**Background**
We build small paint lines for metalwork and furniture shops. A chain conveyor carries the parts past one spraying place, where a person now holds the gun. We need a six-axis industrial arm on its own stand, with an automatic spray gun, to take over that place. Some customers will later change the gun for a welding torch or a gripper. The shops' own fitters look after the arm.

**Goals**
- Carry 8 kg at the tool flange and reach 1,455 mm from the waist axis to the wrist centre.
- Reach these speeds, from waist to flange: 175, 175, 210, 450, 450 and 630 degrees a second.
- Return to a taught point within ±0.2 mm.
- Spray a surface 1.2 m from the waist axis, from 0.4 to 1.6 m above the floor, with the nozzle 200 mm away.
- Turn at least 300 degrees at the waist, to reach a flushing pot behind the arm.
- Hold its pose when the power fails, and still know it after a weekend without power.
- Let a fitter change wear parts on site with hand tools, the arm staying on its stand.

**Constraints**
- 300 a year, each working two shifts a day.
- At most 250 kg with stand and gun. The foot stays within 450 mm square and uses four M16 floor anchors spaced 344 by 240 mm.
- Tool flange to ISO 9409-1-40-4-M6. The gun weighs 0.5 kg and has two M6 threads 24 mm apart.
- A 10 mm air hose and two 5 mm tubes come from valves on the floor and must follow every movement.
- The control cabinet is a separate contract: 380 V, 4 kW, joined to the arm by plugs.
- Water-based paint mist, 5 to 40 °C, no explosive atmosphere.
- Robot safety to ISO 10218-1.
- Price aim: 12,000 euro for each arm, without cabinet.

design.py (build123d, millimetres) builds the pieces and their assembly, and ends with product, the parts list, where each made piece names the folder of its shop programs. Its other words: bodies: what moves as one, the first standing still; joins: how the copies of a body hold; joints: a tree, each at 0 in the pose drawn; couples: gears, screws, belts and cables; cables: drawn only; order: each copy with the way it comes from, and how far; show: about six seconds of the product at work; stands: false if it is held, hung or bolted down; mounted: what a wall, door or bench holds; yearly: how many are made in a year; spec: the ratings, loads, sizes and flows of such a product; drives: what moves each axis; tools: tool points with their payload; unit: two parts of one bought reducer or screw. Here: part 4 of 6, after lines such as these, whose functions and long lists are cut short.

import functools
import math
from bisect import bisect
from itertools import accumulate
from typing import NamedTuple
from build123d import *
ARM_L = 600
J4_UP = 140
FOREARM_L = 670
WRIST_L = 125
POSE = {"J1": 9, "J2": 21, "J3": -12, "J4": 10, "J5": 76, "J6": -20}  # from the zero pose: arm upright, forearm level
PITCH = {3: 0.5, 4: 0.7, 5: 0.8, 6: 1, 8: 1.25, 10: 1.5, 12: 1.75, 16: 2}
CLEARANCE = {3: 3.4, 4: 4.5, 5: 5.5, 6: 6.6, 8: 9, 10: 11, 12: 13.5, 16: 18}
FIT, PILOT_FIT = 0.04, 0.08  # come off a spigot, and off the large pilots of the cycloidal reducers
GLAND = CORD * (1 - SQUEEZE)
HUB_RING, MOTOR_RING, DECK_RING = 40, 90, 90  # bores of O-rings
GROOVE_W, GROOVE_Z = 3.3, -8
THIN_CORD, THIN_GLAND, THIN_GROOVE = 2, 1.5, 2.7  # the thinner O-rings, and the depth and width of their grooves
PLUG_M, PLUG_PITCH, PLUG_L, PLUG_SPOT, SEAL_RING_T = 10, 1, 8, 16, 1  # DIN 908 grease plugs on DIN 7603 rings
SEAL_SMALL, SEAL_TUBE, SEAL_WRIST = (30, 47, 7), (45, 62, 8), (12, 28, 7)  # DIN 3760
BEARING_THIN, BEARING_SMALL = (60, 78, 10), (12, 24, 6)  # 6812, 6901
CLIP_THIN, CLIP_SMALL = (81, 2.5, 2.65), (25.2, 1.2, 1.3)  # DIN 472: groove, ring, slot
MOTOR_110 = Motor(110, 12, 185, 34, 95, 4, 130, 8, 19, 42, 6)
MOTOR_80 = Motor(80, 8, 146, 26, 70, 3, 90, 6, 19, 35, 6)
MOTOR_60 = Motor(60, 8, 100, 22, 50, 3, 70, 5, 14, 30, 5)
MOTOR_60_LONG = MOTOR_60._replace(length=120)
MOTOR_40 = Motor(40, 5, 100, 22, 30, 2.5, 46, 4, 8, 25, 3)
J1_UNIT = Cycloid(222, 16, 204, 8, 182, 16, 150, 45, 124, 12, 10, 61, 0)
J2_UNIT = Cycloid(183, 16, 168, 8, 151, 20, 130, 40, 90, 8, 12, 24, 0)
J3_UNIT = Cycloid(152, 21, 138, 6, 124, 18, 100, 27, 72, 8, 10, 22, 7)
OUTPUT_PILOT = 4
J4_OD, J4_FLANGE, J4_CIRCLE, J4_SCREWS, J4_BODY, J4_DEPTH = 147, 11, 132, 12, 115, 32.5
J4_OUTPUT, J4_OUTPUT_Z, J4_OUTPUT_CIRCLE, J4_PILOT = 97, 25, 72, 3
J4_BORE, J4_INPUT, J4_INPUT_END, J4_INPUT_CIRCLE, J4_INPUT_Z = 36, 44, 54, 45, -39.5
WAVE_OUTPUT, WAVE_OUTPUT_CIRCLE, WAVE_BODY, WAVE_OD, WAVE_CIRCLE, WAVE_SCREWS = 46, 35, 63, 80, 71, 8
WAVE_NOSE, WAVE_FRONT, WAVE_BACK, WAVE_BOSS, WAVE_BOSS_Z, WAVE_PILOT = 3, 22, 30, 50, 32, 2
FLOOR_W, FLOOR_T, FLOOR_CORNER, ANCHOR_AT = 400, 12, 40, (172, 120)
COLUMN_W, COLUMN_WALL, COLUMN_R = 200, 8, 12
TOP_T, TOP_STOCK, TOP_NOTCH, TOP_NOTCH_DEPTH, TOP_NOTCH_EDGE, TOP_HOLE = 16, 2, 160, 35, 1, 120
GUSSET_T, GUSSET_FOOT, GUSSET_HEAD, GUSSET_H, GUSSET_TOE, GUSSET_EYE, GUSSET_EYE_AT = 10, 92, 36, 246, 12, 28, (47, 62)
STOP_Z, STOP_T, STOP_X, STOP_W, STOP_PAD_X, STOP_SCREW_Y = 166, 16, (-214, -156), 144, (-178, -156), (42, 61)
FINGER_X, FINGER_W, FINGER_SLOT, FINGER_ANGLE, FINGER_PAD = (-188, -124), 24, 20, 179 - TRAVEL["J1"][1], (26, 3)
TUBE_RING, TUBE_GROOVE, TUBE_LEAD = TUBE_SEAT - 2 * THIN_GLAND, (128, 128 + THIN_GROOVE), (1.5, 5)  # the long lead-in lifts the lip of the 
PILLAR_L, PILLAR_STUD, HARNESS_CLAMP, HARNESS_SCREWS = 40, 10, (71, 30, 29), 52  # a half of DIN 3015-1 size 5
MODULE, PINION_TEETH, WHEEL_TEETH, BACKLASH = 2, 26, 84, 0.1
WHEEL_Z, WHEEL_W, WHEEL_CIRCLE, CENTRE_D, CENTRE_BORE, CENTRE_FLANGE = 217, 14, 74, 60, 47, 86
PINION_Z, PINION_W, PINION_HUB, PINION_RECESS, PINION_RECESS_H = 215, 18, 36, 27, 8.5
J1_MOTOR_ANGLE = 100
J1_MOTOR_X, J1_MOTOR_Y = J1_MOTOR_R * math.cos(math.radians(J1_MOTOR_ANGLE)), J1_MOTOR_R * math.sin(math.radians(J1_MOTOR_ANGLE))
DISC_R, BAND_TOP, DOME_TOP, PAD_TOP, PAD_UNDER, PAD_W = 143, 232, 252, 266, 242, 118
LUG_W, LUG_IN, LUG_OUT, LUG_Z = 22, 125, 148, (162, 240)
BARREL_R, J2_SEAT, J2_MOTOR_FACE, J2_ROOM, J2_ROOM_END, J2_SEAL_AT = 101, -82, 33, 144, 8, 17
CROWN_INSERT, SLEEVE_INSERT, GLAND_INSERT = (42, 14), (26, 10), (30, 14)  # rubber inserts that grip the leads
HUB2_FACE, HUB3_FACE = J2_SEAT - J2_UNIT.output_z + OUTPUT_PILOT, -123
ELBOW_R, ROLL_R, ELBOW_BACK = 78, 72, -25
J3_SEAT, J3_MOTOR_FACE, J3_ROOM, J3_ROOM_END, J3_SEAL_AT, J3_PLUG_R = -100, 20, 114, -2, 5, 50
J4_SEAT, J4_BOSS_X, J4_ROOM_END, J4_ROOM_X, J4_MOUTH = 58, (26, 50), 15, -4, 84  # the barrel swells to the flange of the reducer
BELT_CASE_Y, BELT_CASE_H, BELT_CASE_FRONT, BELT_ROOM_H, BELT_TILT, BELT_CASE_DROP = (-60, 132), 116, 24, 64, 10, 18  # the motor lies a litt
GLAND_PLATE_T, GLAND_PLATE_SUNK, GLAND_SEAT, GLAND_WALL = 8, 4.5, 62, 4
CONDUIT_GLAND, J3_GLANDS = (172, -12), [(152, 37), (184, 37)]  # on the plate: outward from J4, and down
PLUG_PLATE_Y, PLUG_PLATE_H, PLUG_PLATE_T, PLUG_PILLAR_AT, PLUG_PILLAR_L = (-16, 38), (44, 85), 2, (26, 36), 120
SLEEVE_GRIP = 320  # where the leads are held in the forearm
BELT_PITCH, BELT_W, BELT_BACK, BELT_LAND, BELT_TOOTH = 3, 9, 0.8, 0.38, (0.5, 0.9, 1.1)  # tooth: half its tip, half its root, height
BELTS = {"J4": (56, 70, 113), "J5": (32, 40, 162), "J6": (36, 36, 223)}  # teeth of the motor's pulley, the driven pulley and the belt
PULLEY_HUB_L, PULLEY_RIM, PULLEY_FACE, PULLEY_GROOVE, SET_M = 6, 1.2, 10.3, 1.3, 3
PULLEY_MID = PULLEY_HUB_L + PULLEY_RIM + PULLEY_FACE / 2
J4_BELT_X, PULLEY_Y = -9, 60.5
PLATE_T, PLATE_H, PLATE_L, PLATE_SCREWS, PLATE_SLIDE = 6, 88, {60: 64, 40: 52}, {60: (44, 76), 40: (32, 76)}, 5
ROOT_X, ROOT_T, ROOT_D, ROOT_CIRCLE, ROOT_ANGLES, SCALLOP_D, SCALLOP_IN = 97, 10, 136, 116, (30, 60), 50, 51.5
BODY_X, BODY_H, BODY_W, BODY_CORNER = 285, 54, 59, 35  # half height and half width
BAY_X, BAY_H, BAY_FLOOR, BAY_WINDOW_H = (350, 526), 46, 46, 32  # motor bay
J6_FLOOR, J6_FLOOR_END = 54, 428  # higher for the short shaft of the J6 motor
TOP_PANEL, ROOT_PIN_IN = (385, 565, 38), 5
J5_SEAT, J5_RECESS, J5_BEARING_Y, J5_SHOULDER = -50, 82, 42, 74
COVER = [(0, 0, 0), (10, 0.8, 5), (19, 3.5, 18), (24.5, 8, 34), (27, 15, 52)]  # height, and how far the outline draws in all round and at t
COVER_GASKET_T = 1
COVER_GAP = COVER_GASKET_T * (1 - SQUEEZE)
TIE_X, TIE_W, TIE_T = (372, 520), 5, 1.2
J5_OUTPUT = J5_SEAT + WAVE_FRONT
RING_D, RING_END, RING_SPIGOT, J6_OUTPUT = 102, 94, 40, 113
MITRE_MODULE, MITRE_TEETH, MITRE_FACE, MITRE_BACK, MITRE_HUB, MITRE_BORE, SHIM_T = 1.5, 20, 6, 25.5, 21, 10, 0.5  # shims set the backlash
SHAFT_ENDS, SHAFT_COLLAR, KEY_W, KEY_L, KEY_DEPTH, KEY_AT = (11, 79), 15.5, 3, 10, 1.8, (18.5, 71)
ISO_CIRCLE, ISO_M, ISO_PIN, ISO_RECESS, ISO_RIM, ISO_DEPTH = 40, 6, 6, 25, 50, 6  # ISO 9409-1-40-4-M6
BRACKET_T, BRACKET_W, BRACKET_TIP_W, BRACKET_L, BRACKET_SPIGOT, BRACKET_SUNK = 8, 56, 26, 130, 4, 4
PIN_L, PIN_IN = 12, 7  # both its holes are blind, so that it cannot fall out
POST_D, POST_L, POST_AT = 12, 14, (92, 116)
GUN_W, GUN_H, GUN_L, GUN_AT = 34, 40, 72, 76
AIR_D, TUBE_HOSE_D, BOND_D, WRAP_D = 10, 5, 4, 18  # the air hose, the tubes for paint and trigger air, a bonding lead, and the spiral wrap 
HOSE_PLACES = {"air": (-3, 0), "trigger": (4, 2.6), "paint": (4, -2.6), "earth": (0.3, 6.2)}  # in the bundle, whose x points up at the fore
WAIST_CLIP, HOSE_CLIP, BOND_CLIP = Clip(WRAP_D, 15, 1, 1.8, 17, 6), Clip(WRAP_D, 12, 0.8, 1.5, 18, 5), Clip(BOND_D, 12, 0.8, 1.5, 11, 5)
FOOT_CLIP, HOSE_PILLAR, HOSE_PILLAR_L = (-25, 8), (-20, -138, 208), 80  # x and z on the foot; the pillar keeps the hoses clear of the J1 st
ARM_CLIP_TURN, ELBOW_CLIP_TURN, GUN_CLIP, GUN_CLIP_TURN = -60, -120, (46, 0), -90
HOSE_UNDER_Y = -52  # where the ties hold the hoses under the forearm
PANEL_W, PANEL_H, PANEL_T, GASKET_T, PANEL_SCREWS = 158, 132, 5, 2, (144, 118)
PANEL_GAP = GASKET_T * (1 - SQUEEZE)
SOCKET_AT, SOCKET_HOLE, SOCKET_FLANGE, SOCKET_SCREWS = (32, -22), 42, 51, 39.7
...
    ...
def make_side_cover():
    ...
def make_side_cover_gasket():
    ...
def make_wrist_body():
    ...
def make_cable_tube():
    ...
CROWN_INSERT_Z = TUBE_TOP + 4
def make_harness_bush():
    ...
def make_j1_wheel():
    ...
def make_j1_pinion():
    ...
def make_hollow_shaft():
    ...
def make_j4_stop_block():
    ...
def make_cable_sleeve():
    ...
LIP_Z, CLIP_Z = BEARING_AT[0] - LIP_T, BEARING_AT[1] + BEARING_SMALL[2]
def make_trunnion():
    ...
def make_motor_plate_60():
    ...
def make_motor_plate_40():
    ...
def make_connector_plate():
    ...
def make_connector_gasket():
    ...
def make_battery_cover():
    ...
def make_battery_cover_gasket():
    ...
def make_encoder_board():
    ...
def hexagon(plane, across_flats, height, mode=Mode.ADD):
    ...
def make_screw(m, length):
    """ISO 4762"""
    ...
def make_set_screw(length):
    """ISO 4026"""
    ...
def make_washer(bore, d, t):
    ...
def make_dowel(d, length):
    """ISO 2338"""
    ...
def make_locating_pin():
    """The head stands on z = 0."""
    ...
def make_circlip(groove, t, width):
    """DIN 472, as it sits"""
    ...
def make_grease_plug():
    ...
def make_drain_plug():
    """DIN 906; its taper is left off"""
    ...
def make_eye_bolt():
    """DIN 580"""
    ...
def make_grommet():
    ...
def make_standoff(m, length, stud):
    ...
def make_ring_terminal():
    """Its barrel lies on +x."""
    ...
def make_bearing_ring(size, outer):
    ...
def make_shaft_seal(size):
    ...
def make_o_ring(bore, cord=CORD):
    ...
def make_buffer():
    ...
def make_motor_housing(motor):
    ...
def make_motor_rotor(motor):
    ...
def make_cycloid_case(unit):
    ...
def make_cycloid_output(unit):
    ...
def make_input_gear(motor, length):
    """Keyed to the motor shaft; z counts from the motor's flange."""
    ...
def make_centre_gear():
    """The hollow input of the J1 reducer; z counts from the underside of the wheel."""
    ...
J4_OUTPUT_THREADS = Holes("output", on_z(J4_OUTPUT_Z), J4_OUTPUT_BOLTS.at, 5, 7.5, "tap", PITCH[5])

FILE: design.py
J4_INPUT_THREADS = Holes("input", on_z(J4_INPUT_Z, -1), J4_PULLEY_BOLTS.at, 4, 4.5, "tap", PITCH[4])
WAVE_THREADS = Holes("output", Plane.XY, WAVE_OUTPUT_HOLES, 4, 9, "tap", PITCH[4])
WAVE_INPUT_D, WAVE_SHAFT_END, WAVE_HUB_END = 18, -PULLEY_Y - 2 * PULLEY_MID + PULLEY_HUB_L - J5_OUTPUT, PULLEY_Y - J6_OUTPUT


def make_j4_reducer_housing():
    with BuildPart() as housing:
        turned(stepped(-J4_DEPTH, [(J4_BODY - FIT, 0), (J4_OD, J4_FLANGE), (J4_BODY, J4_OUTPUT_Z - J4_PILOT - 1)], 0.8),
               stepped(-J4_DEPTH, [(J4_INPUT + 0.2, 2), (J4_OUTPUT + 0.2, J4_OUTPUT_Z - J4_PILOT - 1)], 0, True))
        rod(Plane.XY, CLEARANCE[J4_CASE_BOLTS.m], 0, J4_FLANGE, J4_CASE_HOLES, Mode.SUBTRACT)
    return housing.part


def make_j4_reducer_output():
    with BuildPart() as output:
        turned(stepped(2.2, [(J4_OUTPUT - FIT, J4_OUTPUT_Z)]), stepped(2.2, [(J4_INPUT + 0.9, J4_OUTPUT_Z)], 0, True))
        machine(J4_OUTPUT_THREADS)
    return output.part


def make_j4_reducer_input():
    with BuildPart() as shaft:
        turned(stepped(J4_INPUT_Z, [(J4_INPUT_END, -J4_DEPTH - 0.2), (J4_INPUT, J4_OUTPUT_Z - 1)]), stepped(J4_INPUT_Z, [(J4_BORE, J4_OUTPUT_Z - 1)], 0.5, True))
        rod(Plane.XY, J4_INPUT_THREADS.d, J4_INPUT_Z, J4_INPUT_Z + J4_INPUT_THREADS.depth, J4_INPUT_THREADS.at, Mode.SUBTRACT)
    return shaft.part


def make_wave_housing(shaft):
    """Closed round its own input shaft, or open at the back for the wave generator."""
    with BuildPart() as housing:
        turned(stepped(-WAVE_BOSS_Z, [(WAVE_BOSS - FIT, -WAVE_BACK), (WAVE_OD, -WAVE_FRONT), (WAVE_BODY - FIT, -WAVE_NOSE)]),
               stepped(-WAVE_BOSS_Z, [(WAVE_INPUT_D + 0.2 if shaft else WAVE_OUTPUT - 4, -WAVE_BACK + 1), (WAVE_OUTPUT + 0.2, -WAVE_NOSE)], 0, True))
        rod(Plane.XY, CLEARANCE[4], -WAVE_BACK, -WAVE_FRONT, (J5_CASE_BOLTS if shaft else J6_CASE_BOLTS).at, Mode.SUBTRACT)
    return housing.part


def make_wave_output():
    with BuildPart() as output:  # with the cup of the flexspline
        turned(stepped(-WAVE_BACK + 1.2, [(WAVE_OUTPUT - 3, -14), (WAVE_OUTPUT - FIT, 0)], 0.5))
        rod(Plane.XY, WAVE_OUTPUT - 4.4, -WAVE_BACK, -15, mode=Mode.SUBTRACT)
        machine(WAVE_THREADS)
    return output.part


def make_wave_generator(shaft):
    """With a keyed shaft for a pulley, or with a keyed bore."""
    cam = [(WAVE_INPUT_D, -WAVE_BACK + 1.2), (WAVE_OUTPUT - 5, -WAVE_FRONT)]
    with BuildPart() as generator:
        if shaft:
            turned(stepped(WAVE_SHAFT_END, [(MITRE_BORE, -WAVE_BOSS_Z - 0.5), *cam]))
            with BuildSketch(on_x(0, 1, 0, -KEY_AT[1] - J5_OUTPUT)):
                SlotOverall(KEY_L, KEY_W, rotation=90)
            extrude(amount=keyway_top(MITRE_BORE, KEY_W) - 0.3)
        else:
            turned(stepped(WAVE_HUB_END, cam), stepped(WAVE_HUB_END, [(MITRE_BORE, SHAFT_ENDS[1] + 0.5 - J6_OUTPUT), (13, -WAVE_FRONT)], 0.3, True))
            keyway(Plane.XY, MITRE_BORE, KEY_W, WAVE_HUB_END, -WAVE_FRONT)
    return generator.part


# ---------------------------------------------------------------- bought: belts, pulleys, mitre gears
def belt_point(joint, s, h):
    """The point s along the loop, clockwise from the top of the motor's pulley, and h outside the pitch line."""
    (r1, r2), c = belt_radii(joint), belt_centres(joint)
    a = math.asin((r1 - r2) / c)
    run, wrap = c * math.cos(a), r2 * (math.pi - 2 * a)
    if s < run:
        return (r1 + h) * math.sin(a) + s * math.cos(a), (r1 + h) * math.cos(a) - s * math.sin(a)
    if s < run + wrap:
        t = math.pi / 2 - a - (s - run) / r2
        return c + (r2 + h) * math.cos(t), (r2 + h) * math.sin(t)
    s -= run + wrap
    if s < run:
        return c + (r2 + h) * math.sin(a) - s * math.cos(a), -(r2 + h) * math.cos(a) - s * math.sin(a)
    t = a - math.pi / 2 - (s - run) / r1
    return (r1 + h) * math.cos(t), (r1 + h) * math.sin(t)


def make_belt(joint):
    (r1, r2), c, (tip, root, height) = belt_radii(joint), belt_centres(joint), BELT_TOOTH
    tooth = [(-root, 0), (-tip, height), (tip, height), (root, 0)]
    a = math.degrees(math.asin((r1 - r2) / c))
    (x1, y1), (x2, y2) = polar(r1 + BELT_BACK, 90 - a), polar(r2 + BELT_BACK, 90 - a)
    with BuildPart() as belt:
        with BuildLine(on_z(-BELT_W / 2)) as back:
            Line((x1, y1), (c + x2, y2))
            ThreePointArc((c + x2, y2), (c + r2 + BELT_BACK, 0), (c + x2, -y2))
            Line((c + x2, -y2), (x1, -y1))
            ThreePointArc((x1, -y1), (-r1 - BELT_BACK, 0), (x1, y1))
        teeth = [(*belt_point(joint, (k + 0.5) * BELT_PITCH + u, -BELT_LAND - h), -BELT_W / 2) for k in range(BELTS[joint][2]) for u, h in tooth]
        extrude(Face(back.wire(), [Wire.make_polygon(teeth)]), amount=BELT_W, dir=(0, 0, 1))
    return belt.part


def pulley_wheel(joint, driven):
    """Teeth and flanges about z = 0, with the grooves where the belt's teeth lie."""
    teeth, r, c = BELTS[joint][driven], belt_radii(joint)[driven] - BELT_LAND, belt_centres(joint)
    x, y = belt_point(joint, (math.ceil(c / BELT_PITCH) + 2.5 if driven else BELTS[joint][2] - 0.5) * BELT_PITCH, 0)
    first, side = math.degrees(math.atan2(y, x - c * driven)), PULLEY_FACE / 2
    groove = [(-1, 0), (-0.65, PULLEY_GROOVE), (0.65, PULLEY_GROOVE), (1, 0)]
    with BuildSketch(on_z(-side), mode=Mode.PRIVATE) as outline:
        Polygon(*(polar(r - h, first + 360 * k / teeth + math.degrees(u / r)) for k in range(teeth) for u, h in groove), align=None)
    extrude(outline.sketch, amount=PULLEY_FACE)
    for low in (-side - PULLEY_RIM, side):
        rod(Plane.XY, 2 * r + 4, low, low + PULLEY_RIM)


def pulley_hub(bore):
    return bore + 12


def set_screw_seats(bore):
    """Where the tips of a pulley's two set screws bear on the shaft."""
    z = PULLEY_HUB_L / 2 - PULLEY_MID
    return [Plane((*polar(bore / 2, angle), z), z_dir=(*polar(1, angle), 0)) for angle in (120, 240)]


def make_pulley(joint, driven, bore, key):
    with BuildPart() as pulley:
        pulley_wheel(joint, driven)
        rod(Plane.XY, pulley_hub(bore), -PULLEY_MID, 0)
        turned(stepped(-PULLEY_MID, [(bore, PULLEY_MID - PULLEY_HUB_L)], 0.4, True), mode=Mode.SUBTRACT)
        keyway(Plane.XY, bore, key, -PULLEY_MID, PULLEY_MID)
        for seat in set_screw_seats(bore):
            rod(seat, SET_M, -1, 7, mode=Mode.SUBTRACT)
    return pulley.part


def make_hollow_pulley():
    face = J4_SEAT + J4_INPUT_Z - J4_BELT_X
    with BuildPart() as pulley:
        pulley_wheel("J4", 1)
        turned(stepped(0, [(J4_INPUT_END + 8, face + 3)]))
        turned(stepped(PULLEY_HUB_L - PULLEY_MID, [(J4_INPUT_END + 1, face - J4_PULLEY_BOLTS.grip), (J4_BORE, face), (J4_INPUT_END, face + 3)], 0.5, True), mode=Mode.SUBTRACT)
        rod(Plane.XY, CLEARANCE[J4_PULLEY_BOLTS.m], 0, face, J4_PULLEY_BOLTS.at, Mode.SUBTRACT)
    return pulley.part


MITRE_R = MITRE_MODULE * MITRE_TEETH / 2
MITRE_FRONT = SHAFT_ENDS[0] - 0.5


def make_mitre_gear(gap_at_key):
    """The cone's apex is the origin. One gear of the pair has a tooth over its keyway, the other a gap."""
    back, c, angle = MITRE_R * math.sqrt(2), math.sqrt(0.5), math.radians(20)
    base = back * math.cos(angle)

    def on_plane(h, way, k):
        a = math.acos(min(base / (back + h), 1))
        half = ((math.pi * MITRE_MODULE / 2 - BACKLASH) / (2 * back) + math.tan(angle) - angle - math.tan(a) + a) / c
        return polar(MITRE_R * (MITRE_R + h * c) / (MITRE_R - h * c), 360 * (k + 0.5 * gap_at_key) / MITRE_TEETH + way * math.degrees(half))

    flank = [MITRE_MODULE * h for h in (-1.25, -0.6, 0, 0.5, 1)]
    outline = [on_plane(h, way, k) for k in range(MITRE_TEETH) for way in (-1, 1) for h in flank[::-way]]
    toe, tip, root = 1 - MITRE_FACE / back, 1.2 * MITRE_MODULE * c, 1.6 * MITRE_MODULE * c
    with BuildPart() as gear:
        add(Solid.make_loft([Wire.make_polygon([(x * f, y * f, MITRE_R * f) for x, y in outline]) for f in (0.55, 1.2)], ruled=True))
        turned([(toe * (MITRE_R - root), MITRE_FRONT), (toe * (MITRE_R - root), toe * (MITRE_R + root)), (toe * (MITRE_R + tip), toe * (MITRE_R - tip)),
                (MITRE_R + tip, MITRE_R - tip), (MITRE_R - root, MITRE_R + root)], mode=Mode.INTERSECT)
        turned(stepped(MITRE_R, [(MITRE_HUB, LIP_Z - 1), (SHAFT_COLLAR, MITRE_BACK)]))
        rod(Plane.XY, MITRE_BORE, 0, MITRE_BACK, mode=Mode.SUBTRACT)
        keyway(Plane.XY, MITRE_BORE, KEY_W, 0, MITRE_BACK)
    return gear.part


# ---------------------------------------------------------------- bought: harness fittings
CLAMP_THREADS, CAP_THREAD = CLAMP_CAP_BOLTS.tapped("cap"), Holes("clip", on_z(CLAMP_TOP), CENTRE, 5, CLAMP_INSERT, "tap", PITCH[5])


def make_conduit_clamp(cap):
    """The saddle or its cap, which together squeeze the conduit. It runs along y."""
    with BuildPart() as clamp:
        with BuildSketch(on_y(0, -1)):
            Rectangle(CLAMP_L - 6, CLAMP_H, align=(Align.CENTER, Align.MIN))
            with Locations((0, CLAMP_H)):
                Circle(CLAMP_L / 2)
                Rectangle(CLAMP_EARS, 2 * CLAMP_EAR_T)
                Circle((CONDUIT_D - CLAMP_SQUEEZE) / 2, mode=Mode.SUBTRACT)
        extrude(amount=CLAMP_W / 2, both=True)
        split(bisect_by=on_z(CLAMP_H), keep=Keep.TOP if cap else Keep.BOTTOM)
        if cap:
            rod(on_z(CLAMP_TOP), CLAMP_BOSS, -CLAMP_INSERT, 0)
            rod(on_z(CLAMP_TOP), CAP_THREAD.d, -CLAMP_INSERT, 0, mode=Mode.SUBTRACT)
            machine(Bore("screw heads", CLAMP_CAP_BOLTS.seat, [(7.5, 0)], CLAMP_CAP_BOLTS.at), CLAMP_CAP_BOLTS.clear("cap screws"))
        else:
            machine(CLAMP_THREADS, Bore("foot screw", on_z(CLAMP_FOOT_T), [(11, 0), (CLEARANCE[6], CLAMP_FOOT_T)], above=CLAMP_H))
    return clamp.part


def make_clip(clip):
    """Band and liner are one body, drawn closed"""
    with BuildPart() as p_clip:
        with BuildSketch(on_y(0, -1, -clip.reach)):
            Rectangle(clip.reach + clip.width / 2, clip.legs, align=Align.MIN)
            with Locations((0, clip.height)):
                Circle(clip.height)
                Circle(clip.d / 2, mode=Mode.SUBTRACT)
        extrude(amount=clip.width / 2, both=True)
        fillet(p_clip.edges().filter_by(Axis.Z).group_by(Axis.X)[-1], 0.4 * clip.width)
        rod(Plane.XY, clip.screw + 0.4, 0, clip.legs, mode=Mode.SUBTRACT)
    return p_clip.part


def make_harness_clamp():
    """One half; the leads run along y."""
    with BuildPart() as half:
        pad(Plane.XY, *HARNESS_CLAMP[:2], 3, HARNESS_CLAMP[2])
        rod(on_y(0), CROWN_INSERT[0], -HARNESS_CLAMP[1], HARNESS_CLAMP[1], mode=Mode.SUBTRACT)
        rod(Plane.XY, CLEARANCE[6], 0, HARNESS_CLAMP[2], PILLARS, Mode.SUBTRACT)
    return half.part


# Cable gland M40
GLAND_TL = 15  # length of the entry thread, from the hexagon
GLAND_RING = 1  # sealing ring under the hexagon, squeezed
GLAND_S = 53  # spanner size of body and dome nut
GLAND_H = 46  # height above the panel, tightened
GLAND_HEX = 11.0  # top of the body's hexagon above the panel
GLAND_NECK = 46.3  # neck inside the dome nut
GLAND_SEAL = 39.4  # outside of the seal
GLAND_CMAX = 32  # thickest cable
GLAND_NS = 50  # spanner size of the locknut
GLAND_NT = 9.5  # thickness of the locknut
GLAND_PANEL = 2  # panel between sealing ring and locknut, as drawn


def gland_helper(s, z, h):
    with BuildPart() as hexagon:
        with Locations((0, 0, z)):
            Cylinder(0.578 * s, h, align=(Align.CENTER, Align.CENTER, Align.MIN))
        chamfer(hexagon.faces().sort_by(Axis.Z)[-1].edges(), 0.05 * s)
        with BuildSketch(Plane.XY.offset(z)):
            RegularPolygon(s / 2, 6, major_radius=False)
        extrude(amount=h, mode=Mode.INTERSECT)
    return hexagon.part


def make_gland_body():
    r, top, end = GLAND_D / 2, 0.66 * GLAND_H, GLAND_RING - GLAND_TL
    with BuildPart() as body:
        add(gland_helper(GLAND_S, GLAND_RING, GLAND_HEX - GLAND_RING))
        with BuildSketch(Plane.XZ):  # entry thread below, neck for the dome nut above
            Polygon((0, end), (r - 0.7, end), (r, end + 0.7), (r, GLAND_RING + 0.5), (GLAND_NECK / 2, GLAND_RING + 0.5), (GLAND_NECK / 2, top), (0, top), align=None)
        revolve(axis=Axis.Z)
        with BuildSketch(Plane.XZ):  # cable bore, and the pocket of the seal
            Polygon((0, -GLAND_TL - 1), (GLAND_CMAX / 2 + 0.4, -GLAND_TL - 1), (GLAND_CMAX / 2 + 0.4, GLAND_HEX), (GLAND_SEAL / 2, GLAND_HEX), (GLAND_SEAL / 2, top + 1), (0, top + 1), align=None)
        revolve(axis=Axis.Z, mode=Mode.SUBTRACT)
    return body.part


def make_gland_seal():
    """As the dome nut squeezes it on the conduit and the insert."""
    with BuildPart() as seal:
        with BuildSketch(Plane.XZ):
            Polygon((CONDUIT_D / 2, GLAND_HEX), (GLAND_SEAL / 2, GLAND_HEX), (GLAND_SEAL / 2, 0.7 * GLAND_H), (GLAND_CMAX / 2 + 1, 0.93 * GLAND_H), (CONDUIT_D / 2, 0.93 * GLAND_H), align=None)
        revolve(axis=Axis.Z)
        with BuildSketch():  # the sealing ring under the hexagon
            Circle(GLAND_S / 2)
            Circle(GLAND_D / 2 + 0.1, mode=Mode.SUBTRACT)
        extrude(amount=GLAND_RING)
    return seal.part


def make_gland_dome_nut():
    low, mouth = GLAND_HEX + 1, GLAND_CMAX / 2 + 0.7
    with BuildPart() as nut:
        add(gland_helper(GLAND_S, low, 0.64 * GLAND_H - low))
        with BuildSketch(Plane.XZ):  # the rounded dome
            with BuildLine():
                Polyline((0, low), (0.48 * GLAND_S, low), (0.48 * GLAND_S, 0.7 * GLAND_H))
                RadiusArc((0.48 * GLAND_S, 0.7 * GLAND_H), (mouth + 0.5, GLAND_H), -0.42 * GLAND_S)
                Polyline((mouth + 0.5, GLAND_H), (0, GLAND_H), (0, low))
            make_face()
        revolve(axis=Axis.Z)
        with BuildSketch(Plane.XZ):  # thread, then the cone that squeezes the seal
            Polygon((0, low - 1), (GLAND_NECK / 2 + 0.05, low - 1), (GLAND_NECK / 2 + 0.05, 0.67 * GLAND_H), (GLAND_SEAL / 2, 0.7 * GLAND_H + 0.1), (mouth, 0.93 * GLAND_H), (mouth, GLAND_H + 1), (0, GLAND_H + 1), align=None)
        revolve(axis=Axis.Z, mode=Mode.SUBTRACT)
    return nut.part


def make_gland_locknut():
    with BuildPart() as nut:
        add(gland_helper(GLAND_NS, GLAND_PANEL, GLAND_NT), rotation=(180, 0, 0))
        Cylinder(GLAND_D / 2 + 0.05, 4 * GLAND_H, mode=Mode.SUBTRACT)
    return nut.part


def make_lead_gland(gland):
    """Body, seal and dome nut as they grip the lead, in one"""
    with BuildPart() as body:
        turned(stepped(-LEAD_GLAND_THREAD, [(gland.m, 1), (gland.flats - 1, gland.height)], 0.8))
        for low, high in ((0, 0.24), (0.3, 0.7)):
            hexagon(on_z(low * gland.height), gland.flats, (high - low) * gland.height)
        rod(Plane.XY, gland.lead, -LEAD_GLAND_THREAD, gland.height, mode=Mode.SUBTRACT)
    return body.part


COUPLING_BORE, COUPLING_RING = COUPLING_M - 3, (PLUG_PLATE_T + COUPLING_NUT[1] + 0.5, 16)


def make_wrist_socket():
    """Its flange lies behind its plate, on z = 0, and its plug comes from +z."""
    with BuildPart() as socket:
        turned(stepped(-COUPLING_BACK, [(COUPLING_M - 6, -7.5), (COUPLING_M, -2.5), (COUPLING_D, 0), (COUPLING_M, COUPLING_FRONT)]))
        rod(Plane.XY, COUPLING_BORE, 1, COUPLING_FRONT, mode=Mode.SUBTRACT)
        with Locations((0, COUPLING_BORE / 2, 0)):
            Box(2, 2, COUPLING_FRONT, align=(Align.CENTER, Align.CENTER, Align.MIN))  # its key
    return socket.part


def make_wrist_socket_nut():
    with BuildPart() as nut:
        hexagon(Plane.XY, *COUPLING_NUT)
        rod(Plane.XY, COUPLING_M, 0, COUPLING_NUT[1], mode=Mode.SUBTRACT)
    return nut.part

def make_wrist_plug(lead):
    """With its coupling ring and its cable clamp, as it sits in the socket."""
    low, high = COUPLING_RING
    with BuildPart() as plug:
        turned(stepped(low, [(COUPLING_D, high), (COUPLING_D - 2, COUPLING_L - 10), (lead + 7, COUPLING_L)]))
        rod(Plane.XY, COUPLING_M, low, COUPLING_FRONT, mode=Mode.SUBTRACT)
        rod(Plane.XY, COUPLING_BORE - 0.3, 1.5, COUPLING_FRONT)
        with Locations((0, COUPLING_BORE / 2, 0)):
            Box(2.3, 2.3, COUPLING_FRONT, align=(Align.CENTER, Align.CENTER, Align.MIN), mode=Mode.SUBTRACT)
        rod(Plane.XY, lead, COUPLING_L - 10, COUPLING_L, mode=Mode.SUBTRACT)
    return plug.part


def make_lead_insert(size, places, leads):
    """Half a millimetre larger than its seat."""
    d, length = size
    with BuildPart() as insert:  # the slits to its holes, by which the leads go in from the side, are left off
        turned(stepped(0, [(d + 0.5, length)], 1))
        for place, lead in zip(places, leads):
            rod(Plane.XY, lead, 0, length, [place], Mode.SUBTRACT)
    return insert.part


HOSE_UNDER = (HOSE_UNDER_Y, -BODY_H - HOSE_PLACES["paint"][0] - TUBE_HOSE_D / 2)


def make_cable_tie():
    """Round the forearm, its covers and the hoses under them; x lies across the forearm."""
    side = [(BODY_W + COVER_GAP + z + 0.3 * (z > 0), BODY_H - inset + 0.5 * (z > 0)) for z, inset, _ in COVER]
    left_top, left_low, right_low, right_top = ([(a * x, b * y) for x, y in side[::a * b]] for a, b in ((1, 1), (1, -1), (-1, -1), (-1, 1)))
    air = [(HOSE_UNDER[0] + x, HOSE_UNDER[1] + HOSE_PLACES["air"][0] + y) for x, y in (polar(AIR_D / 2, angle) for angle in (-80, -90, -100, -115))]
    inner = [*left_top, *left_low, *air, *right_low[1:], *right_top]
    with BuildPart() as tie:
        with BuildSketch():
            Polygon(*((x + math.copysign(TIE_T * (abs(x) > BODY_W + 15), x), y + math.copysign(TIE_T, y)) for x, y in inner[::-1]), align=None)
            with Locations((-BODY_W - COVER_GAP - COVER[-1][0] - 3, -BODY_H / 2)):
                Rectangle(5, 8)  # its head
            Polygon(*inner[::-1], align=None, mode=Mode.SUBTRACT)
        extrude(amount=TIE_W / 2, both=True)
    return tie.part


SOCKET_BACK = 16


def make_socket():
    with BuildPart() as socket:  # size 28 box receptacle
        pad(Plane.XY, SOCKET_FLANGE, SOCKET_FLANGE, 4, SOCKET_BOLTS.grip)
        turned(stepped(-SOCKET_BACK, [(SOCKET_HOLE - 1, 0), (44.4, 22)]))
        rod(Plane.XY, 38, 8, 22, mode=Mode.SUBTRACT)
        with Locations((0, 19, 15)):
            Box(3, 3, 14)  # its key
        rod(Plane.XY, CLEARANCE[3], 0, 3, corners_of(SOCKET_SCREWS, SOCKET_SCREWS), Mode.SUBTRACT)
    return socket.part


CELL_Z = 5.5 + CELL_D / 2


def make_battery_holder():
    w, h, depth = HOLDER
    with BuildPart() as holder:
        pad(Plane.XY, w, h, 2, depth)
        pad(on_z(CELL_Z - CELL_D / 2), CELL_L, CELL_PITCH + CELL_D, 0.5, depth, mode=Mode.SUBTRACT)
        places = [(x, y - BOARD_AT) for x, y in HOLDER_BOLTS.at]
        rod(Plane.XY, CLEARANCE[3], 0, depth, places, Mode.SUBTRACT)
        rod(Plane.XY, 6, HOLDER_BOLTS.grip, depth, places, Mode.SUBTRACT)
    return holder.part


def make_cell():
    with BuildPart() as cell:
        turned(stepped(-CELL_L / 2, [(CELL_D, CELL_L / 2 - 1), (5.5, CELL_L / 2)], 0.3))
    return cell.part


# ---------------------------------------------------------------- bought: spray gun; it sprays along +x, and its top is z = 0
GUN_THREADS = Holes("posts", on_z(0, -1), [(z - GUN_AT, 0) for z in POST_AT], 6, 10, "tap", PITCH[6])
GUN_EARTH = BOND_BOLTS[3].tapped("bonding lead")
GUN_AXIS = on_x(0, 1, 0, GUN_H / 2)
GUN_KNOBS = [on_x(-14, -1, 0, GUN_H / 2), on_x(14, -1, -8, GUN_H + 8.5)]
GUN_PORTS = [on_z(0, -1, GUN_L - 9), on_y(GUN_W / 2, 1, 34, 10), on_y(-GUN_W / 2, -1, 22, 10)]  # atomising air, trigger air, paint
FITTING_L = 20


def make_gun_body():
    with BuildPart() as gun:
        pad(GUN_AXIS, GUN_W, GUN_H, 4, GUN_L)
        turned(stepped(-14, [(30, 0)], 2)[:3] + [(15, 0)], plane=GUN_AXIS)  # piston housing
        with BuildSketch(on_y(0, -1)):  # housing of the fan valve
            Polygon((14, GUN_H - 4), (GUN_L - 2, GUN_H - 4), (GUN_L - 2, GUN_H + 2), (14, GUN_H + 15), align=None)
        extrude(amount=GUN_W / 2 - 1, both=True)
        turned(stepped(GUN_L, [(23, GUN_L + 19), (12, GUN_L + 21)], 1), plane=GUN_AXIS)  # nozzle and air cap
        for way in (1, -1):  # horns
            pad(on_x(GUN_L + 18, 1, way * 8, GUN_H / 2), 5, 7, 1.5, 10, 6)
        for port in GUN_PORTS:  # hose fittings
            hexagon(port, 14, 7)
            turned(stepped(6, [(12, FITTING_L)], 1), plane=port)
            rod(port, 6, 8, FITTING_L, mode=Mode.SUBTRACT)
        machine(GUN_THREADS, GUN_EARTH)
    return gun.part


def make_gun_ring():
    with BuildPart() as ring:
        turned(stepped(0, [(31, 13)], 1.5), stepped(0, [(23, 13)], 0, True))
    return ring.part


def make_gun_knob():
    with BuildPart() as knob:
        turned(stepped(0, [(10, 3), (16, 15)], 1.5))
    return knob.part


# ---------------------------------------------------------------- assembly
def on(frame, plane, *moves):
    """The place of a plane that is given in a link's frame, and moves from there."""
    return functools.reduce(lambda a, b: a * b, moves, frame * plane.location)


def lift(z):
    return Pos(0, 0, z)


FLIP = Rot(180, 0, 0)
PANEL_FRAME = on(BASE, PANEL_AT)
WHEEL_FRAME = TURRET * Pos(0, 0, WHEEL_Z) * Rot(0, 0, J1_MOTOR_ANGLE)
PINION_FRAME = TURRET * Pos(J1_MOTOR_X, J1_MOTOR_Y, PINION_Z) * Rot(0, 0, J1_MOTOR_ANGLE + 180 / PINION_TEETH)
J1_UNIT_FRAME, J2_UNIT_FRAME, J3_UNIT_FRAME = on(TURRET, J1_UNIT_AT), on(TURRET, J2_UNIT_AT), on(ELBOW_FRAME, J3_UNIT_AT)
J4_UNIT_FRAME, J5_UNIT_FRAME, J6_UNIT_FRAME = on(ELBOW_FRAME, J4_UNIT_AT), on(FOREARM, J5_UNIT_AT), on(WRIST, J6_UNIT_AT)
J2_MOTOR_FRAME, J3_MOTOR_FRAME = on(TURRET, J2_MOTOR_AT), on(ELBOW_FRAME, J3_MOTOR_AT)
MOTOR_FRAMES = {"J4": on(ELBOW_FRAME, J4_MOTOR_AT), "J5": on(FOREARM, J5_MOTOR_AT), "J6": on(FOREARM, J6_MOTOR_AT)}
ROTOR_FRAMES = {joint: frame * Rot(0, 0, 180) for joint, frame in MOTOR_FRAMES.items()}  # x toward the driven pulley
BELT_LIFTS = {"J4": J4_BELT_X - ELBOW_BACK + PLATE_T, "J5": PULLEY_Y + PULLEY_MID - BAY_FLOOR, "J6": PULLEY_Y + PULLEY_MID - J6_FLOOR}
BELT_FRAMES = {joint: frame * lift(BELT_LIFTS[joint]) for joint, frame in ROTOR_FRAMES.items()}
DRIVEN_FRAMES = {joint: frame * Pos(belt_centres(joint), 0, 0) for joint, frame in BELT_FRAMES.items()}
TRUNNION_FRAME, NOSE_FRAME, TOOL_FRAME = on(WRIST, on_y(0)), on(WRIST, ALONG_X), on(FLANGE, ALONG_X)
CROSS_FRAME = on(FOREARM, on_y(0, 1, FOREARM_L))
BEVEL_FRAMES = [CROSS_FRAME, NOSE_FRAME * Rot(0, 0, POSE["J5"])]
GUN_FRAME = TOOL_FRAME * Pos(GUN_AT, 0, WRIST_L + BRACKET_T + POST_L)
GLAND_PLATE_FRAME, HOOD_FRAME = on(ELBOW_FRAME, GLAND_PLATE_AT), on(ELBOW_FRAME, HOOD_AT)
GLAND_FRAME, *J3_GLAND_FRAMES = (GLAND_PLATE_FRAME * Pos(*p) * FLIP for p in (CONDUIT_GLAND, *J3_GLANDS))  # they point forward
PLUG_PLATE_FRAME = GLAND_PLATE_FRAME * lift(GLAND_PLATE_T + PLUG_PILLAR_L)
WRIST_LEADS = {"J5 power": 6, "J5 encoder": 8, "J6 power": 7, "J6 encoder": 10}  # contacts: no plug fits another's socket
COUPLING_FRAMES = [PLUG_PLATE_FRAME * Pos(*p, PLUG_PLATE_T) * FLIP for p in WRIST_SOCKETS]
COVER_FRAMES = [on(FOREARM, on_y(way * BODY_W, way), lift(COVER_GAP)) for way in (-1, 1)]
CLAMP_FRAMES = [on(TURRET, TURRET_CLAMP_AT), *(on(UPPER_ARM, at) for at in ARM_CLAMPS_AT), on(ELBOW_FRAME, ELBOW_CLAMP_AT)]
CLAMP_LINKS = ("turret", "upper arm", "upper arm", "elbow")
HARNESS_FRAME = on(BASE, BASE_CLAMP_AT)
CORE_FRAMES = [on(frame, at, lift(PANEL_GAP)) for frame, at in zip((TURRET, UPPER_ARM, UPPER_ARM), CORE_COVERS_AT)]
FINGER_FRAMES = [on(BASE * Rot(0, 0, -way * FINGER_ANGLE), on_y(-way * (LUG_W / 2 + FINGER_PAD[1]), way, -(LUG_IN + LUG_OUT) / 2 - 1, STOP_Z + STOP_T / 2)) for way in (1, -1)]
HUB_RING_FRAMES = [on(UPPER_ARM, on_y(face - OUTPUT_PILOT - GLAND / 2, 1, 0, z)) for face, z in ((HUB2_FACE, 0), (HUB3_FACE, ARM_L))]
BONDS = list(zip((BASE, TURRET, UPPER_ARM, GUN_FRAME), BOND_BOLTS, ("base", "turret", "upper arm", "flange")))
EARTH_FRAMES = [on(frame, bolt.seat, lift(-bolt.grip)) for frame, bolt, *_ in ((PANEL_FRAME, EARTH_BOLT), (BASE, BASE_EARTH_BOLT), *BONDS)]
BRACKET_FRAME, CAP_TOPS = TOOL_FRAME * lift(WRIST_L), [frame * lift(CLAMP_TOP) for frame in CLAMP_FRAMES]
WAIST_CLIP_FRAMES = [on(BASE, FOOT_CLIP_AT), on(TURRET, HOSE_PILLAR_AT, lift(HOSE_PILLAR_L))]
HOSE_CLIP_FRAMES = [frame * Rot(0, 0, turn) for frame, turn in zip(CAP_TOPS[1:], (180, ARM_CLIP_TURN, ELBOW_CLIP_TURN))]
BOND_CLIP_FRAMES = [CAP_TOPS[0], CAP_TOPS[1] * lift(HOSE_CLIP.legs), BRACKET_FRAME * Pos(*GUN_CLIP, BRACKET_T) * Rot(0, 0, GUN_CLIP_TURN)]
TILTED_ELBOW = ELBOW_FRAME * Pos(0, 0, J4_UP) * Rot(-BELT_TILT, 0, 0)  # on J4, with Y toward its motor
PLUG_FRAMES = [on(TURRET, J1_PLUG_AT), on(TURRET, J2_PLUG_AT), *(on(UPPER_ARM, at) for at in HUB_PLUGS_AT), on(ELBOW_FRAME, J3_PLUG_AT), *(on(WRIST, at) for at in WRIST_PLUGS_AT)]
# Keyed pulleys: joint, driven or not, bore, key, body
PULLEYS = {"J4 motor pulley": ("J4", 0, MOTOR_60_LONG.shaft, MOTOR_60_LONG.key, "J4 rotor"), "J5 motor pulley": ("J5", 0, MOTOR_60.shaft, MOTOR_60.key, "J5 rotor"),
           "J6 motor pulley": ("J6", 0, MOTOR_40.shaft, MOTOR_40.key, "J6 rotor"), "J5 driven pulley": ("J5", 1, MITRE_BORE, KEY_W, "J5 input"), "J6 driven pulley": ("J6", 1, MITRE_BORE, KEY_W, "cross shaft")}
SET_L = 5
SET_FRAMES = [on((DRIVEN_FRAMES if driven else BELT_FRAMES)[joint], seat, lift(SET_L)) for joint, driven, bore, _, _ in PULLEYS.values() for seat in set_screw_seats(bore)]

# Screws: for each set its frame, its pattern and the body that it rides on. All are class 12.9.
# Every screw, set screw and pillar goes in with medium thread lock, but those of covers, sockets and motor plates.
# The six earth screws go in dry, at 4 N m, each on a conical spring washer; a lead that moves is clipped before it reaches its terminal.
SCREWS = {
    "Foot screw": [(BASE, FOOT_BOLTS, "base")],
    "J1 output screw": [(BASE, J1_OUTPUT_BOLTS, "base")],
    "Tube screw": [(BASE, TUBE_BOLTS, "base")],
    "Stop screw": [(BASE, STOP_BOLTS, "base")],
    "Harness clamp screw": [(BASE, HARNESS_BOLTS, "base")],
    "Connector plate screw": [(BASE, PANEL_BOLTS, "base")],
    "Socket screw": [(PANEL_FRAME, SOCKET_BOLTS, "base")],
    "Board and holder screw": [(PANEL_FRAME, BOARD_BOLTS, "base"), (PANEL_FRAME, HOLDER_BOLTS, "base")],
    "Cap screw": [(PANEL_FRAME, LID_BOLTS, "base"), (UPPER_ARM, CAP_BOLTS, "upper arm")],
    "Earth screw": [(PANEL_FRAME, EARTH_BOLT, "base")],
    "Base earth screw": [(BASE, BASE_EARTH_BOLT, "base")],
    "Bonding screw": BONDS,
    "Core cover screw": list(zip((TURRET, UPPER_ARM, UPPER_ARM), CORE_BOLTS, ("turret", "upper arm", "upper arm"))),
    "Case screw M8": [(TURRET, J1_CASE_BOLTS, "turret"), (TURRET, J2_CASE_BOLTS, "turret")],
    "Wheel screw": [(WHEEL_FRAME, WHEEL_BOLTS, "centre gear")],
    "Pinion screw, thread lock": [(TURRET, PINION_BOLT, "J1 rotor")],
    "Motor screw M8": [(TURRET, J1_MOTOR_BOLTS, "turret"), (TURRET, J2_MOTOR_BOLTS, "turret")],
    "J2 input screw": [(TURRET, J2_INPUT_BOLT, "J2 rotor")],
    "J2 output screw": [(UPPER_ARM, J2_OUTPUT_BOLTS, "upper arm")],
    "J3 output screw": [(UPPER_ARM, J3_OUTPUT_BOLTS, "upper arm")],
    "J3 case screw": [(ELBOW_FRAME, J3_CASE_BOLTS, "elbow")],
    "J3 input screw": [(ELBOW_FRAME, J3_INPUT_BOLT, "J3 rotor")],
    "Motor screw M6": [(ELBOW_FRAME, J3_MOTOR_BOLTS, "elbow")],
    "J4 case screw": [(ELBOW_FRAME, J4_CASE_BOLTS, "elbow")],
    "Case screw M4": [(FOREARM, J5_CASE_BOLTS, "forearm")],
    "J4 stop screw": [(ELBOW_FRAME, J4_STOP_BOLTS, "elbow")],
    "J4 dog screw": [(FOREARM, J4_DOG_BOLT, "forearm")],
    "J4 output screw": [(FOREARM, J4_OUTPUT_BOLTS, "forearm")],
    "Output screw M4": [(WRIST, J5_OUTPUT_BOLTS, "wrist"), (FLANGE, FLANGE_BOLTS, "flange")],
    "J4 pulley screw": [(ELBOW_FRAME, J4_PULLEY_BOLTS, "J4 input")],
    "Sleeve screw": [(FOREARM, SLEEVE_BOLTS, "forearm")],
    "Forearm screw": [(FOREARM, ROOT_BOLTS, "forearm")],
    "Motor screw M5": [(ELBOW_FRAME, J4_MOTOR_BOLTS, "elbow"), (FOREARM, J5_MOTOR_BOLTS, "forearm")],
    "Motor screw M4": [(FOREARM, J6_MOTOR_BOLTS, "forearm")],
    "Motor plate screw": [(ELBOW_FRAME, J4_PLATE_BOLTS, "elbow"), (FOREARM, J5_PLATE_BOLTS, "forearm"), (FOREARM, J6_PLATE_BOLTS, "forearm")],
    "Motor cover screw": [(ELBOW_FRAME, HOOD_BOLTS, "elbow")],
    "Gland plate screw": [(ELBOW_FRAME, GLAND_PLATE_BOLTS, "elbow")],
    "Plug plate screw": [(ELBOW_FRAME, PLUG_PLATE_BOLTS, "elbow")],
    "Trunnion screw": [(WRIST, TRUNNION_BOLTS, "wrist")],
    "J6 case screw": [(WRIST, J6_CASE_BOLTS, "wrist")],
    "Gear screw, thread lock": [(WRIST, CROSS_GEAR_BOLT, "cross shaft"), (WRIST, J6_GEAR_BOLT, "J6 input"), (WRIST, GENERATOR_BOLT, "J6 input")],
    "Side cover screw": [(FOREARM, bolts, "forearm") for bolts in COVER_BOLTS],
    "Bracket screw": [(FLANGE, BRACKET_BOLTS, "flange")],
    "Gun screw": [(FLANGE, GUN_BOLTS, "flange")],
    "Clamp screw": list(zip((TURRET, UPPER_ARM, UPPER_ARM, ELBOW_FRAME), CLAMP_BOLTS, CLAMP_LINKS)),
    "Clamp cap screw": [(frame, CLAMP_CAP_BOLTS, link) for frame, link in zip(CLAMP_FRAMES, CLAMP_LINKS)],
    "Waist clip screw": [(BASE, FOOT_CLIP_BOLT, "base"), (TURRET, PILLAR_CLIP_BOLT, "turret")],
    "Clip screw": [*((CLAMP_FRAMES[k], CAP_CLIP_BOLTS[0], CLAMP_LINKS[k]) for k in (0, 2, 3)), (BRACKET_FRAME, GUN_CLIP_BOLT, "flange")],
    "Double clip screw": [(CLAMP_FRAMES[1], CAP_CLIP_BOLTS[1], "upper arm")],
}


def seats(name):
    return [on(frame, bolts.seat, Pos(*p)) for frame, bolts, _ in SCREWS[name] for p in bolts.at]


def screws(name):
    bolts = SCREWS[name][0][1]
    return [place * make_screw(bolts.m, bolts.length) for place in seats(name)]


def pulley(name):
    joint, driven, bore, key, _ = PULLEYS[name]
    return (DRIVEN_FRAMES if driven else BELT_FRAMES)[joint] * make_pulley(joint, driven, bore, key)


def placed(piece, places):
    return [place * piece for place in places]


if __name__ == "__main__":
    assembly = Compound(children=[
        WORLD * make_floor_plate(),  # Floor plate-1
        lift(FLOOR_T) * make_column(),  # Column-1
        *placed(make_gusset(), [Rot(0, 0, 90 * k) * Pos(COLUMN_W / 2, GUSSET_T / 2, FLOOR_T) * Rot(90, 0, 0) for k in range(4)]),  # Gusset
        BASE * lift(-TOP_T) * make_top_plate(),  # Top plate-1
        BASE * make_base(),  # Base-1
        *placed(make_locating_pin(), [BASE * Pos(*p) for p in FOOT_DOWELS]),  # Foot dowel
        *placed(make_washer(17, 30, 3), [place * lift(-3) for place in seats("Foot screw")]),  # Foot washer
        BASE * make_cable_tube(),  # Cable tube-1
        BASE * lift(sum(TUBE_GROOVE) / 2) * make_o_ring(TUBE_RING, THIN_CORD),  # Tube O-ring-1
        BASE * lift(J1_OUTPUT - GLAND / 2) * make_o_ring(DECK_RING),  # Deck O-ring-1
        on(BASE, DRAIN_AT) * make_drain_plug(),  # Drain plug-1
        *placed(make_standoff(6, PILLAR_L, PILLAR_STUD), [on(BASE, PILLARS_AT, Pos(*p)) for p in PILLARS]),  # Harness pillar
        *placed(make_harness_clamp(), [HARNESS_FRAME * FLIP, HARNESS_FRAME]),  # Harness clamp

        on(HARNESS_FRAME, Plane((0, CROWN_INSERT[1] / 2, 0), x_dir=(0, 0, 1), z_dir=(0, -1, 0))) * make_lead_insert(CROWN_INSERT, J1_BUNDLE, LEAD_D),  # Harness insert-2
        BASE * lift(STOP_Z) * make_j1_stop(),  # J1 stop-1
        *placed(make_j1_stop_buffer(), FINGER_FRAMES),  # J1 stop buffer
        PANEL_FRAME * lift(-(PANEL_GAP + GASKET_T) / 2) * make_connector_gasket(),  # Connector gasket-1
        PANEL_FRAME * make_connector_plate(),  # Connector plate-1
        PANEL_FRAME * Pos(*SOCKETS[0], PANEL_T) * make_socket(),  # Power socket-1
        PANEL_FRAME * Pos(*SOCKETS[1], PANEL_T) * make_socket(),  # Encoder socket-1
        PANEL_FRAME * Pos(*LEAD_AT) * make_grommet(),  # Grommet-1
        *placed(make_ring_terminal(), EARTH_FRAMES),  # Earth terminal
        *placed(make_washer(*LOCK_WASHER), [frame * lift(TERMINAL_T) for frame in EARTH_FRAMES]),  # Earth spring washer
        *placed(make_standoff(3, STANDOFF_L, PANEL_T), [PANEL_FRAME * Pos(*p) * FLIP for p in STANDOFFS]),  # Standoff
        PANEL_FRAME * Pos(0, BOARD_AT, -STANDOFF_L) * FLIP * make_encoder_board(),  # Encoder board-1
        PANEL_FRAME * Pos(0, BOARD_AT, PANEL_T) * make_battery_holder(),  # Battery holder-1
        *placed(make_cell(), [PANEL_FRAME * Pos(0, BOARD_AT + way * CELL_PITCH / 2, PANEL_T + CELL_Z) * Rot(0, 90, 0) for way in (1, -1)]),  # Lithium cell
        PANEL_FRAME * Pos(0, BOARD_AT, PANEL_T + (COVER_GAP - COVER_GASKET_T) / 2) * make_battery_cover_gasket(),  # Battery cover gasket-1
        PANEL_FRAME * Pos(0, BOARD_AT, PANEL_T + COVER_GAP) * make_battery_cover(),  # Battery cover-1

        TURRET * make_turret(),  # Turret-1
        J1_UNIT_FRAME * make_cycloid_case(J1_UNIT),  # J1 reducer case-1
        on(BASE, J1_UNIT_AT) * make_cycloid_output(J1_UNIT),  # J1 reducer output-1
        WHEEL_FRAME * make_centre_gear(),  # J1 reducer centre gear-1
        J1_UNIT_FRAME * lift(GROOVE_Z) * make_o_ring(J1_UNIT.spigot - 2 * GLAND),  # J1 O-ring-1
        WHEEL_FRAME * make_j1_wheel(),  # J1 wheel-1
        PINION_FRAME * make_j1_pinion(),  # J1 pinion-1
        seats("Pinion screw, thread lock")[0] * lift(-2) * make_washer(6.4, 24, 2),  # Pinion washer-1
        TURRET * lift(J1_SEAL_Z + SEAL_TUBE[2]) * FLIP * make_shaft_seal(SEAL_TUBE),  # Tube seal-1
        *placed(make_bearing_ring(BEARING_THIN, True), thin := [TURRET * lift(J1_BEARING_Z), CROSS_FRAME * lift(J5_BEARING_Y)]),  # Thin bearing outer ring
        *placed(make_bearing_ring(BEARING_THIN, False), thin),  # Thin bearing inner ring
        *placed(make_motor_housing(MOTOR_110), [on(TURRET, J1_MOTOR_AT), J2_MOTOR_FRAME]),  # Servo motor 110 housing
        *placed(make_motor_rotor(MOTOR_110), [PINION_FRAME * lift(PAD_TOP - PINION_Z) * FLIP, J2_MOTOR_FRAME]),  # Servo motor 110 rotor
        J2_UNIT_FRAME * make_cycloid_case(J2_UNIT),  # J2 reducer case-1
        on(UPPER_ARM, on_y(J2_SEAT, -1)) * make_cycloid_output(J2_UNIT),  # J2 reducer output-1
        J2_MOTOR_FRAME * make_input_gear(MOTOR_110, J2_INPUT_L),  # J2 reducer input gear-1
        J2_UNIT_FRAME * lift(GROOVE_Z) * make_o_ring(J2_UNIT.spigot - 2 * GLAND),  # J2 O-ring-1
        *placed(make_shaft_seal(SEAL_SMALL), [J2_MOTOR_FRAME * lift(J2_MOTOR_FACE - J2_SEAL_AT - SEAL_SMALL[2]), J3_MOTOR_FRAME * lift(J3_MOTOR_FACE - J3_SEAL_AT - SEAL_SMALL[2])]),  # Input seal
        *placed(make_washer(6.7, 11, SEAL_RING_T), [seats(f"{joint} input screw")[0] * lift(-SEAL_RING_T) for joint in ("J2", "J3")]),  # Input screw seal
        on(TURRET, J1_MOTOR_AT, lift(MOTOR_110.pilot_h + GLAND / 2)) * make_o_ring(MOTOR_RING),  # J1 motor O-ring-1
        *placed(make_washer(PLUG_M + 0.2, 13.5, SEAL_RING_T), PLUG_FRAMES),  # Plug sealing ring
        *placed(make_grease_plug(), [place * lift(SEAL_RING_T) for place in PLUG_FRAMES]),  # Grease plug
        on(TURRET, EYE_AT) * make_eye_bolt(),  # Eye bolt-1
        TURRET * make_harness_bush(),  # Harness bush-1
        TURRET * lift(CROWN_INSERT_Z) * make_lead_insert(CROWN_INSERT, J1_BUNDLE, LEAD_D),  # Harness insert-1
        *placed(make_conduit_clamp(False), CLAMP_FRAMES),  # Conduit clamp
        *placed(make_conduit_clamp(True), CLAMP_FRAMES),  # Conduit clamp cap
        on(TURRET, HOSE_PILLAR_AT) * make_standoff(6, HOSE_PILLAR_L, PILLAR_STUD),  # Hose pillar-1
        *placed(make_clip(WAIST_CLIP), WAIST_CLIP_FRAMES),  # Waist clip
        *placed(make_clip(HOSE_CLIP), HOSE_CLIP_FRAMES),  # Hose clip
        *placed(make_clip(BOND_CLIP), BOND_CLIP_FRAMES),  # Bonding lead clip
        *placed(make_core_cover_gasket(), [frame * lift(-(PANEL_GAP + GASKET_T) / 2) for frame in CORE_FRAMES]),  # Core cover gasket
        *placed(make_core_cover(), CORE_FRAMES),  # Core cover

        UPPER_ARM * make_upper_arm(),  # Upper arm-1
        on(UPPER_ARM, CAP_AT) * make_shoulder_cap(),  # Shoulder cap-1
        *placed(make_buffer(), [on(UPPER_ARM, at) for at in BUFFERS_AT]),  # Stop buffer
        *placed(make_o_ring(HUB_RING), HUB_RING_FRAMES),  # Hub O-ring

        ELBOW_FRAME * make_elbow_housing(),  # Elbow housing-1
        J3_UNIT_FRAME * make_cycloid_case(J3_UNIT),  # J3 reducer case-1
        on(UPPER_ARM, on_y(J3_SEAT, -1, 0, ARM_L)) * make_cycloid_output(J3_UNIT),  # J3 reducer output-1
        J3_MOTOR_FRAME * make_input_gear(MOTOR_80, J3_INPUT_L),  # J3 reducer input gear-1
        J3_UNIT_FRAME * lift(GROOVE_Z) * make_o_ring(J3_UNIT.spigot - 2 * GLAND),  # J3 O-ring-1
        J3_MOTOR_FRAME * make_motor_housing(MOTOR_80),  # Servo motor 80 housing-1
        J3_MOTOR_FRAME * make_motor_rotor(MOTOR_80),  # Servo motor 80 rotor-1
        J4_UNIT_FRAME * make_j4_reducer_housing(),  # J4 reducer housing-1
        on(FOREARM, ALONG_X, lift(J4_SEAT)) * make_j4_reducer_output(),  # J4 reducer output-1
        on(ELBOW_FRAME, J4_INPUT_AT) * make_j4_reducer_input(),  # J4 reducer input-1
        DRIVEN_FRAMES["J4"] * make_hollow_pulley(),  # J4 driven pulley-1
        MOTOR_FRAMES["J4"] * make_motor_housing(MOTOR_60_LONG),  # Servo motor 60 long housing-1
        ROTOR_FRAMES["J4"] * make_motor_rotor(MOTOR_60_LONG),  # Servo motor 60 long rotor-1
        *placed(make_motor_plate_60(), [MOTOR_FRAMES["J4"], MOTOR_FRAMES["J5"]]),  # Motor plate 60
        *placed(make_washer(4.3, 9, 0.8), [place * lift(-0.8) for place in seats("Motor plate screw")]),  # Motor plate washer
        pulley("J4 motor pulley"),  # J4 motor pulley-1
        BELT_FRAMES["J4"] * make_belt("J4"),  # J4 belt-1
        HOOD_FRAME * lift(-(COVER_GAP + COVER_GASKET_T) / 2) * make_motor_cover_gasket(),  # Motor cover gasket-1
        HOOD_FRAME * make_motor_cover(),  # Motor cover-1
        GLAND_PLATE_FRAME * lift(-(COVER_GAP + COVER_GASKET_T) / 2) * make_gland_plate_gasket(),  # Gland plate gasket-1
        GLAND_PLATE_FRAME * make_gland_plate(),  # Gland plate-1
        GLAND_FRAME * make_gland_body(),  # Gland body-1
        GLAND_FRAME * make_gland_seal(),  # Gland seal-1
        GLAND_FRAME * make_gland_dome_nut(),  # Gland dome nut-1
        GLAND_FRAME * lift(GLAND_PANEL - GLAND_WALL) * make_gland_locknut(),  # Gland locknut-1
        GLAND_FRAME * lift(GLAND_HEX) * make_lead_insert(GLAND_INSERT, CONDUIT_BUNDLE, LEAD_D[4:]),  # Gland insert-1
        J3_GLAND_FRAMES[0] * make_lead_gland(LEAD_GLANDS[0]),  # J3 power gland-1
        J3_GLAND_FRAMES[1] * make_lead_gland(LEAD_GLANDS[1]),  # J3 encoder gland-1
        *placed(make_standoff(5, PLUG_PILLAR_L, GLAND_PLATE_T), [GLAND_PLATE_FRAME * Pos(*p, GLAND_PLATE_T) for p in PLUG_PILLARS]),  # Plug pillar
        PLUG_PLATE_FRAME * make_plug_plate(),  # Plug plate-1
        COUPLING_FRAMES[0] * make_wrist_socket(),  # J5 power socket-1
        COUPLING_FRAMES[1] * make_wrist_socket(),  # J5 encoder socket-1
        COUPLING_FRAMES[2] * make_wrist_socket(),  # J6 power socket-1
        COUPLING_FRAMES[3] * make_wrist_socket(),  # J6 encoder socket-1
        *placed(make_wrist_socket_nut(), [frame * lift(PLUG_PLATE_T) for frame in COUPLING_FRAMES]),  # Socket nut
        COUPLING_FRAMES[0] * make_wrist_plug(LEAD_D[8]),  # J5 power plug-1
        COUPLING_FRAMES[1] * make_wrist_plug(LEAD_D[9]),  # J5 encoder plug-1
        COUPLING_FRAMES[2] * make_wrist_plug(LEAD_D[10]),  # J6 power plug-1
        COUPLING_FRAMES[3] * make_wrist_plug(LEAD_D[11]),  # J6 encoder plug-1

        on(FOREARM, ALONG_X) * make_hollow_shaft(),  # Hollow shaft-1
        on(FOREARM, ALONG_X, Pos(*ROOT_PIN_AT[0], ROOT_X - ROOT_PIN_IN)) * make_dowel(ISO_PIN, PIN_L),  # Forearm dowel-1
        J4_UNIT_FRAME * lift(J4_FLANGE) * make_j4_stop_block(),  # J4 stop block-1
        on(FOREARM, ALONG_X) * make_cable_sleeve(),  # Cable sleeve-1
        on(FOREARM, on_x(SLEEVE_GRIP)) * make_lead_insert(SLEEVE_INSERT, J4_BUNDLE, LEAD_D[8:]),  # Sleeve insert-1
        FOREARM * make_forearm(),  # Forearm-1
        *placed(make_side_cover_gasket(), [frame * lift(-(COVER_GAP + COVER_GASKET_T) / 2) for frame in COVER_FRAMES]),  # Side cover gasket
        *placed(make_side_cover(), COVER_FRAMES),  # Side cover
        *placed(make_cable_tie(), [on(FOREARM, on_x(x)) for x in TIE_X]),  # Cable tie
        MOTOR_FRAMES["J5"] * make_motor_housing(MOTOR_60),  # Servo motor 60 housing-1
        ROTOR_FRAMES["J5"] * make_motor_rotor(MOTOR_60),  # Servo motor 60 rotor-1
        MOTOR_FRAMES["J6"] * make_motor_housing(MOTOR_40),  # Servo motor 40 housing-1
        ROTOR_FRAMES["J6"] * make_motor_rotor(MOTOR_40),  # Servo motor 40 rotor-1
        MOTOR_FRAMES["J6"] * make_motor_plate_40(),  # Motor plate 40-1
        pulley("J5 motor pulley"),  # J5 motor pulley-1
        pulley("J5 driven pulley"),  # J5 driven pulley-1
        BELT_FRAMES["J5"] * make_belt("J5"),  # J5 belt-1
        pulley("J6 motor pulley"),  # J6 motor pulley-1
        pulley("J6 driven pulley"),  # J6 driven pulley-1
        BELT_FRAMES["J6"] * make_belt("J6"),  # J6 belt-1
        *placed(make_set_screw(SET_L), SET_FRAMES),  # Pulley set screw
        CROSS_FRAME * lift(J5_CLIP_Y) * make_circlip(*CLIP_THIN[:2], 6.6),  # Circlip 78-1

        WRIST * make_wrist_body(),  # Wrist body-1
        J5_UNIT_FRAME * make_wave_housing(True),  # J5 reducer housing-1
        on(WRIST, on_y(J5_OUTPUT)) * make_wave_output(),  # J5 reducer output-1
        J5_UNIT_FRAME * make_wave_generator(True),  # J5 reducer wave generator-1
        TRUNNION_FRAME * make_trunnion(),  # Trunnion-1
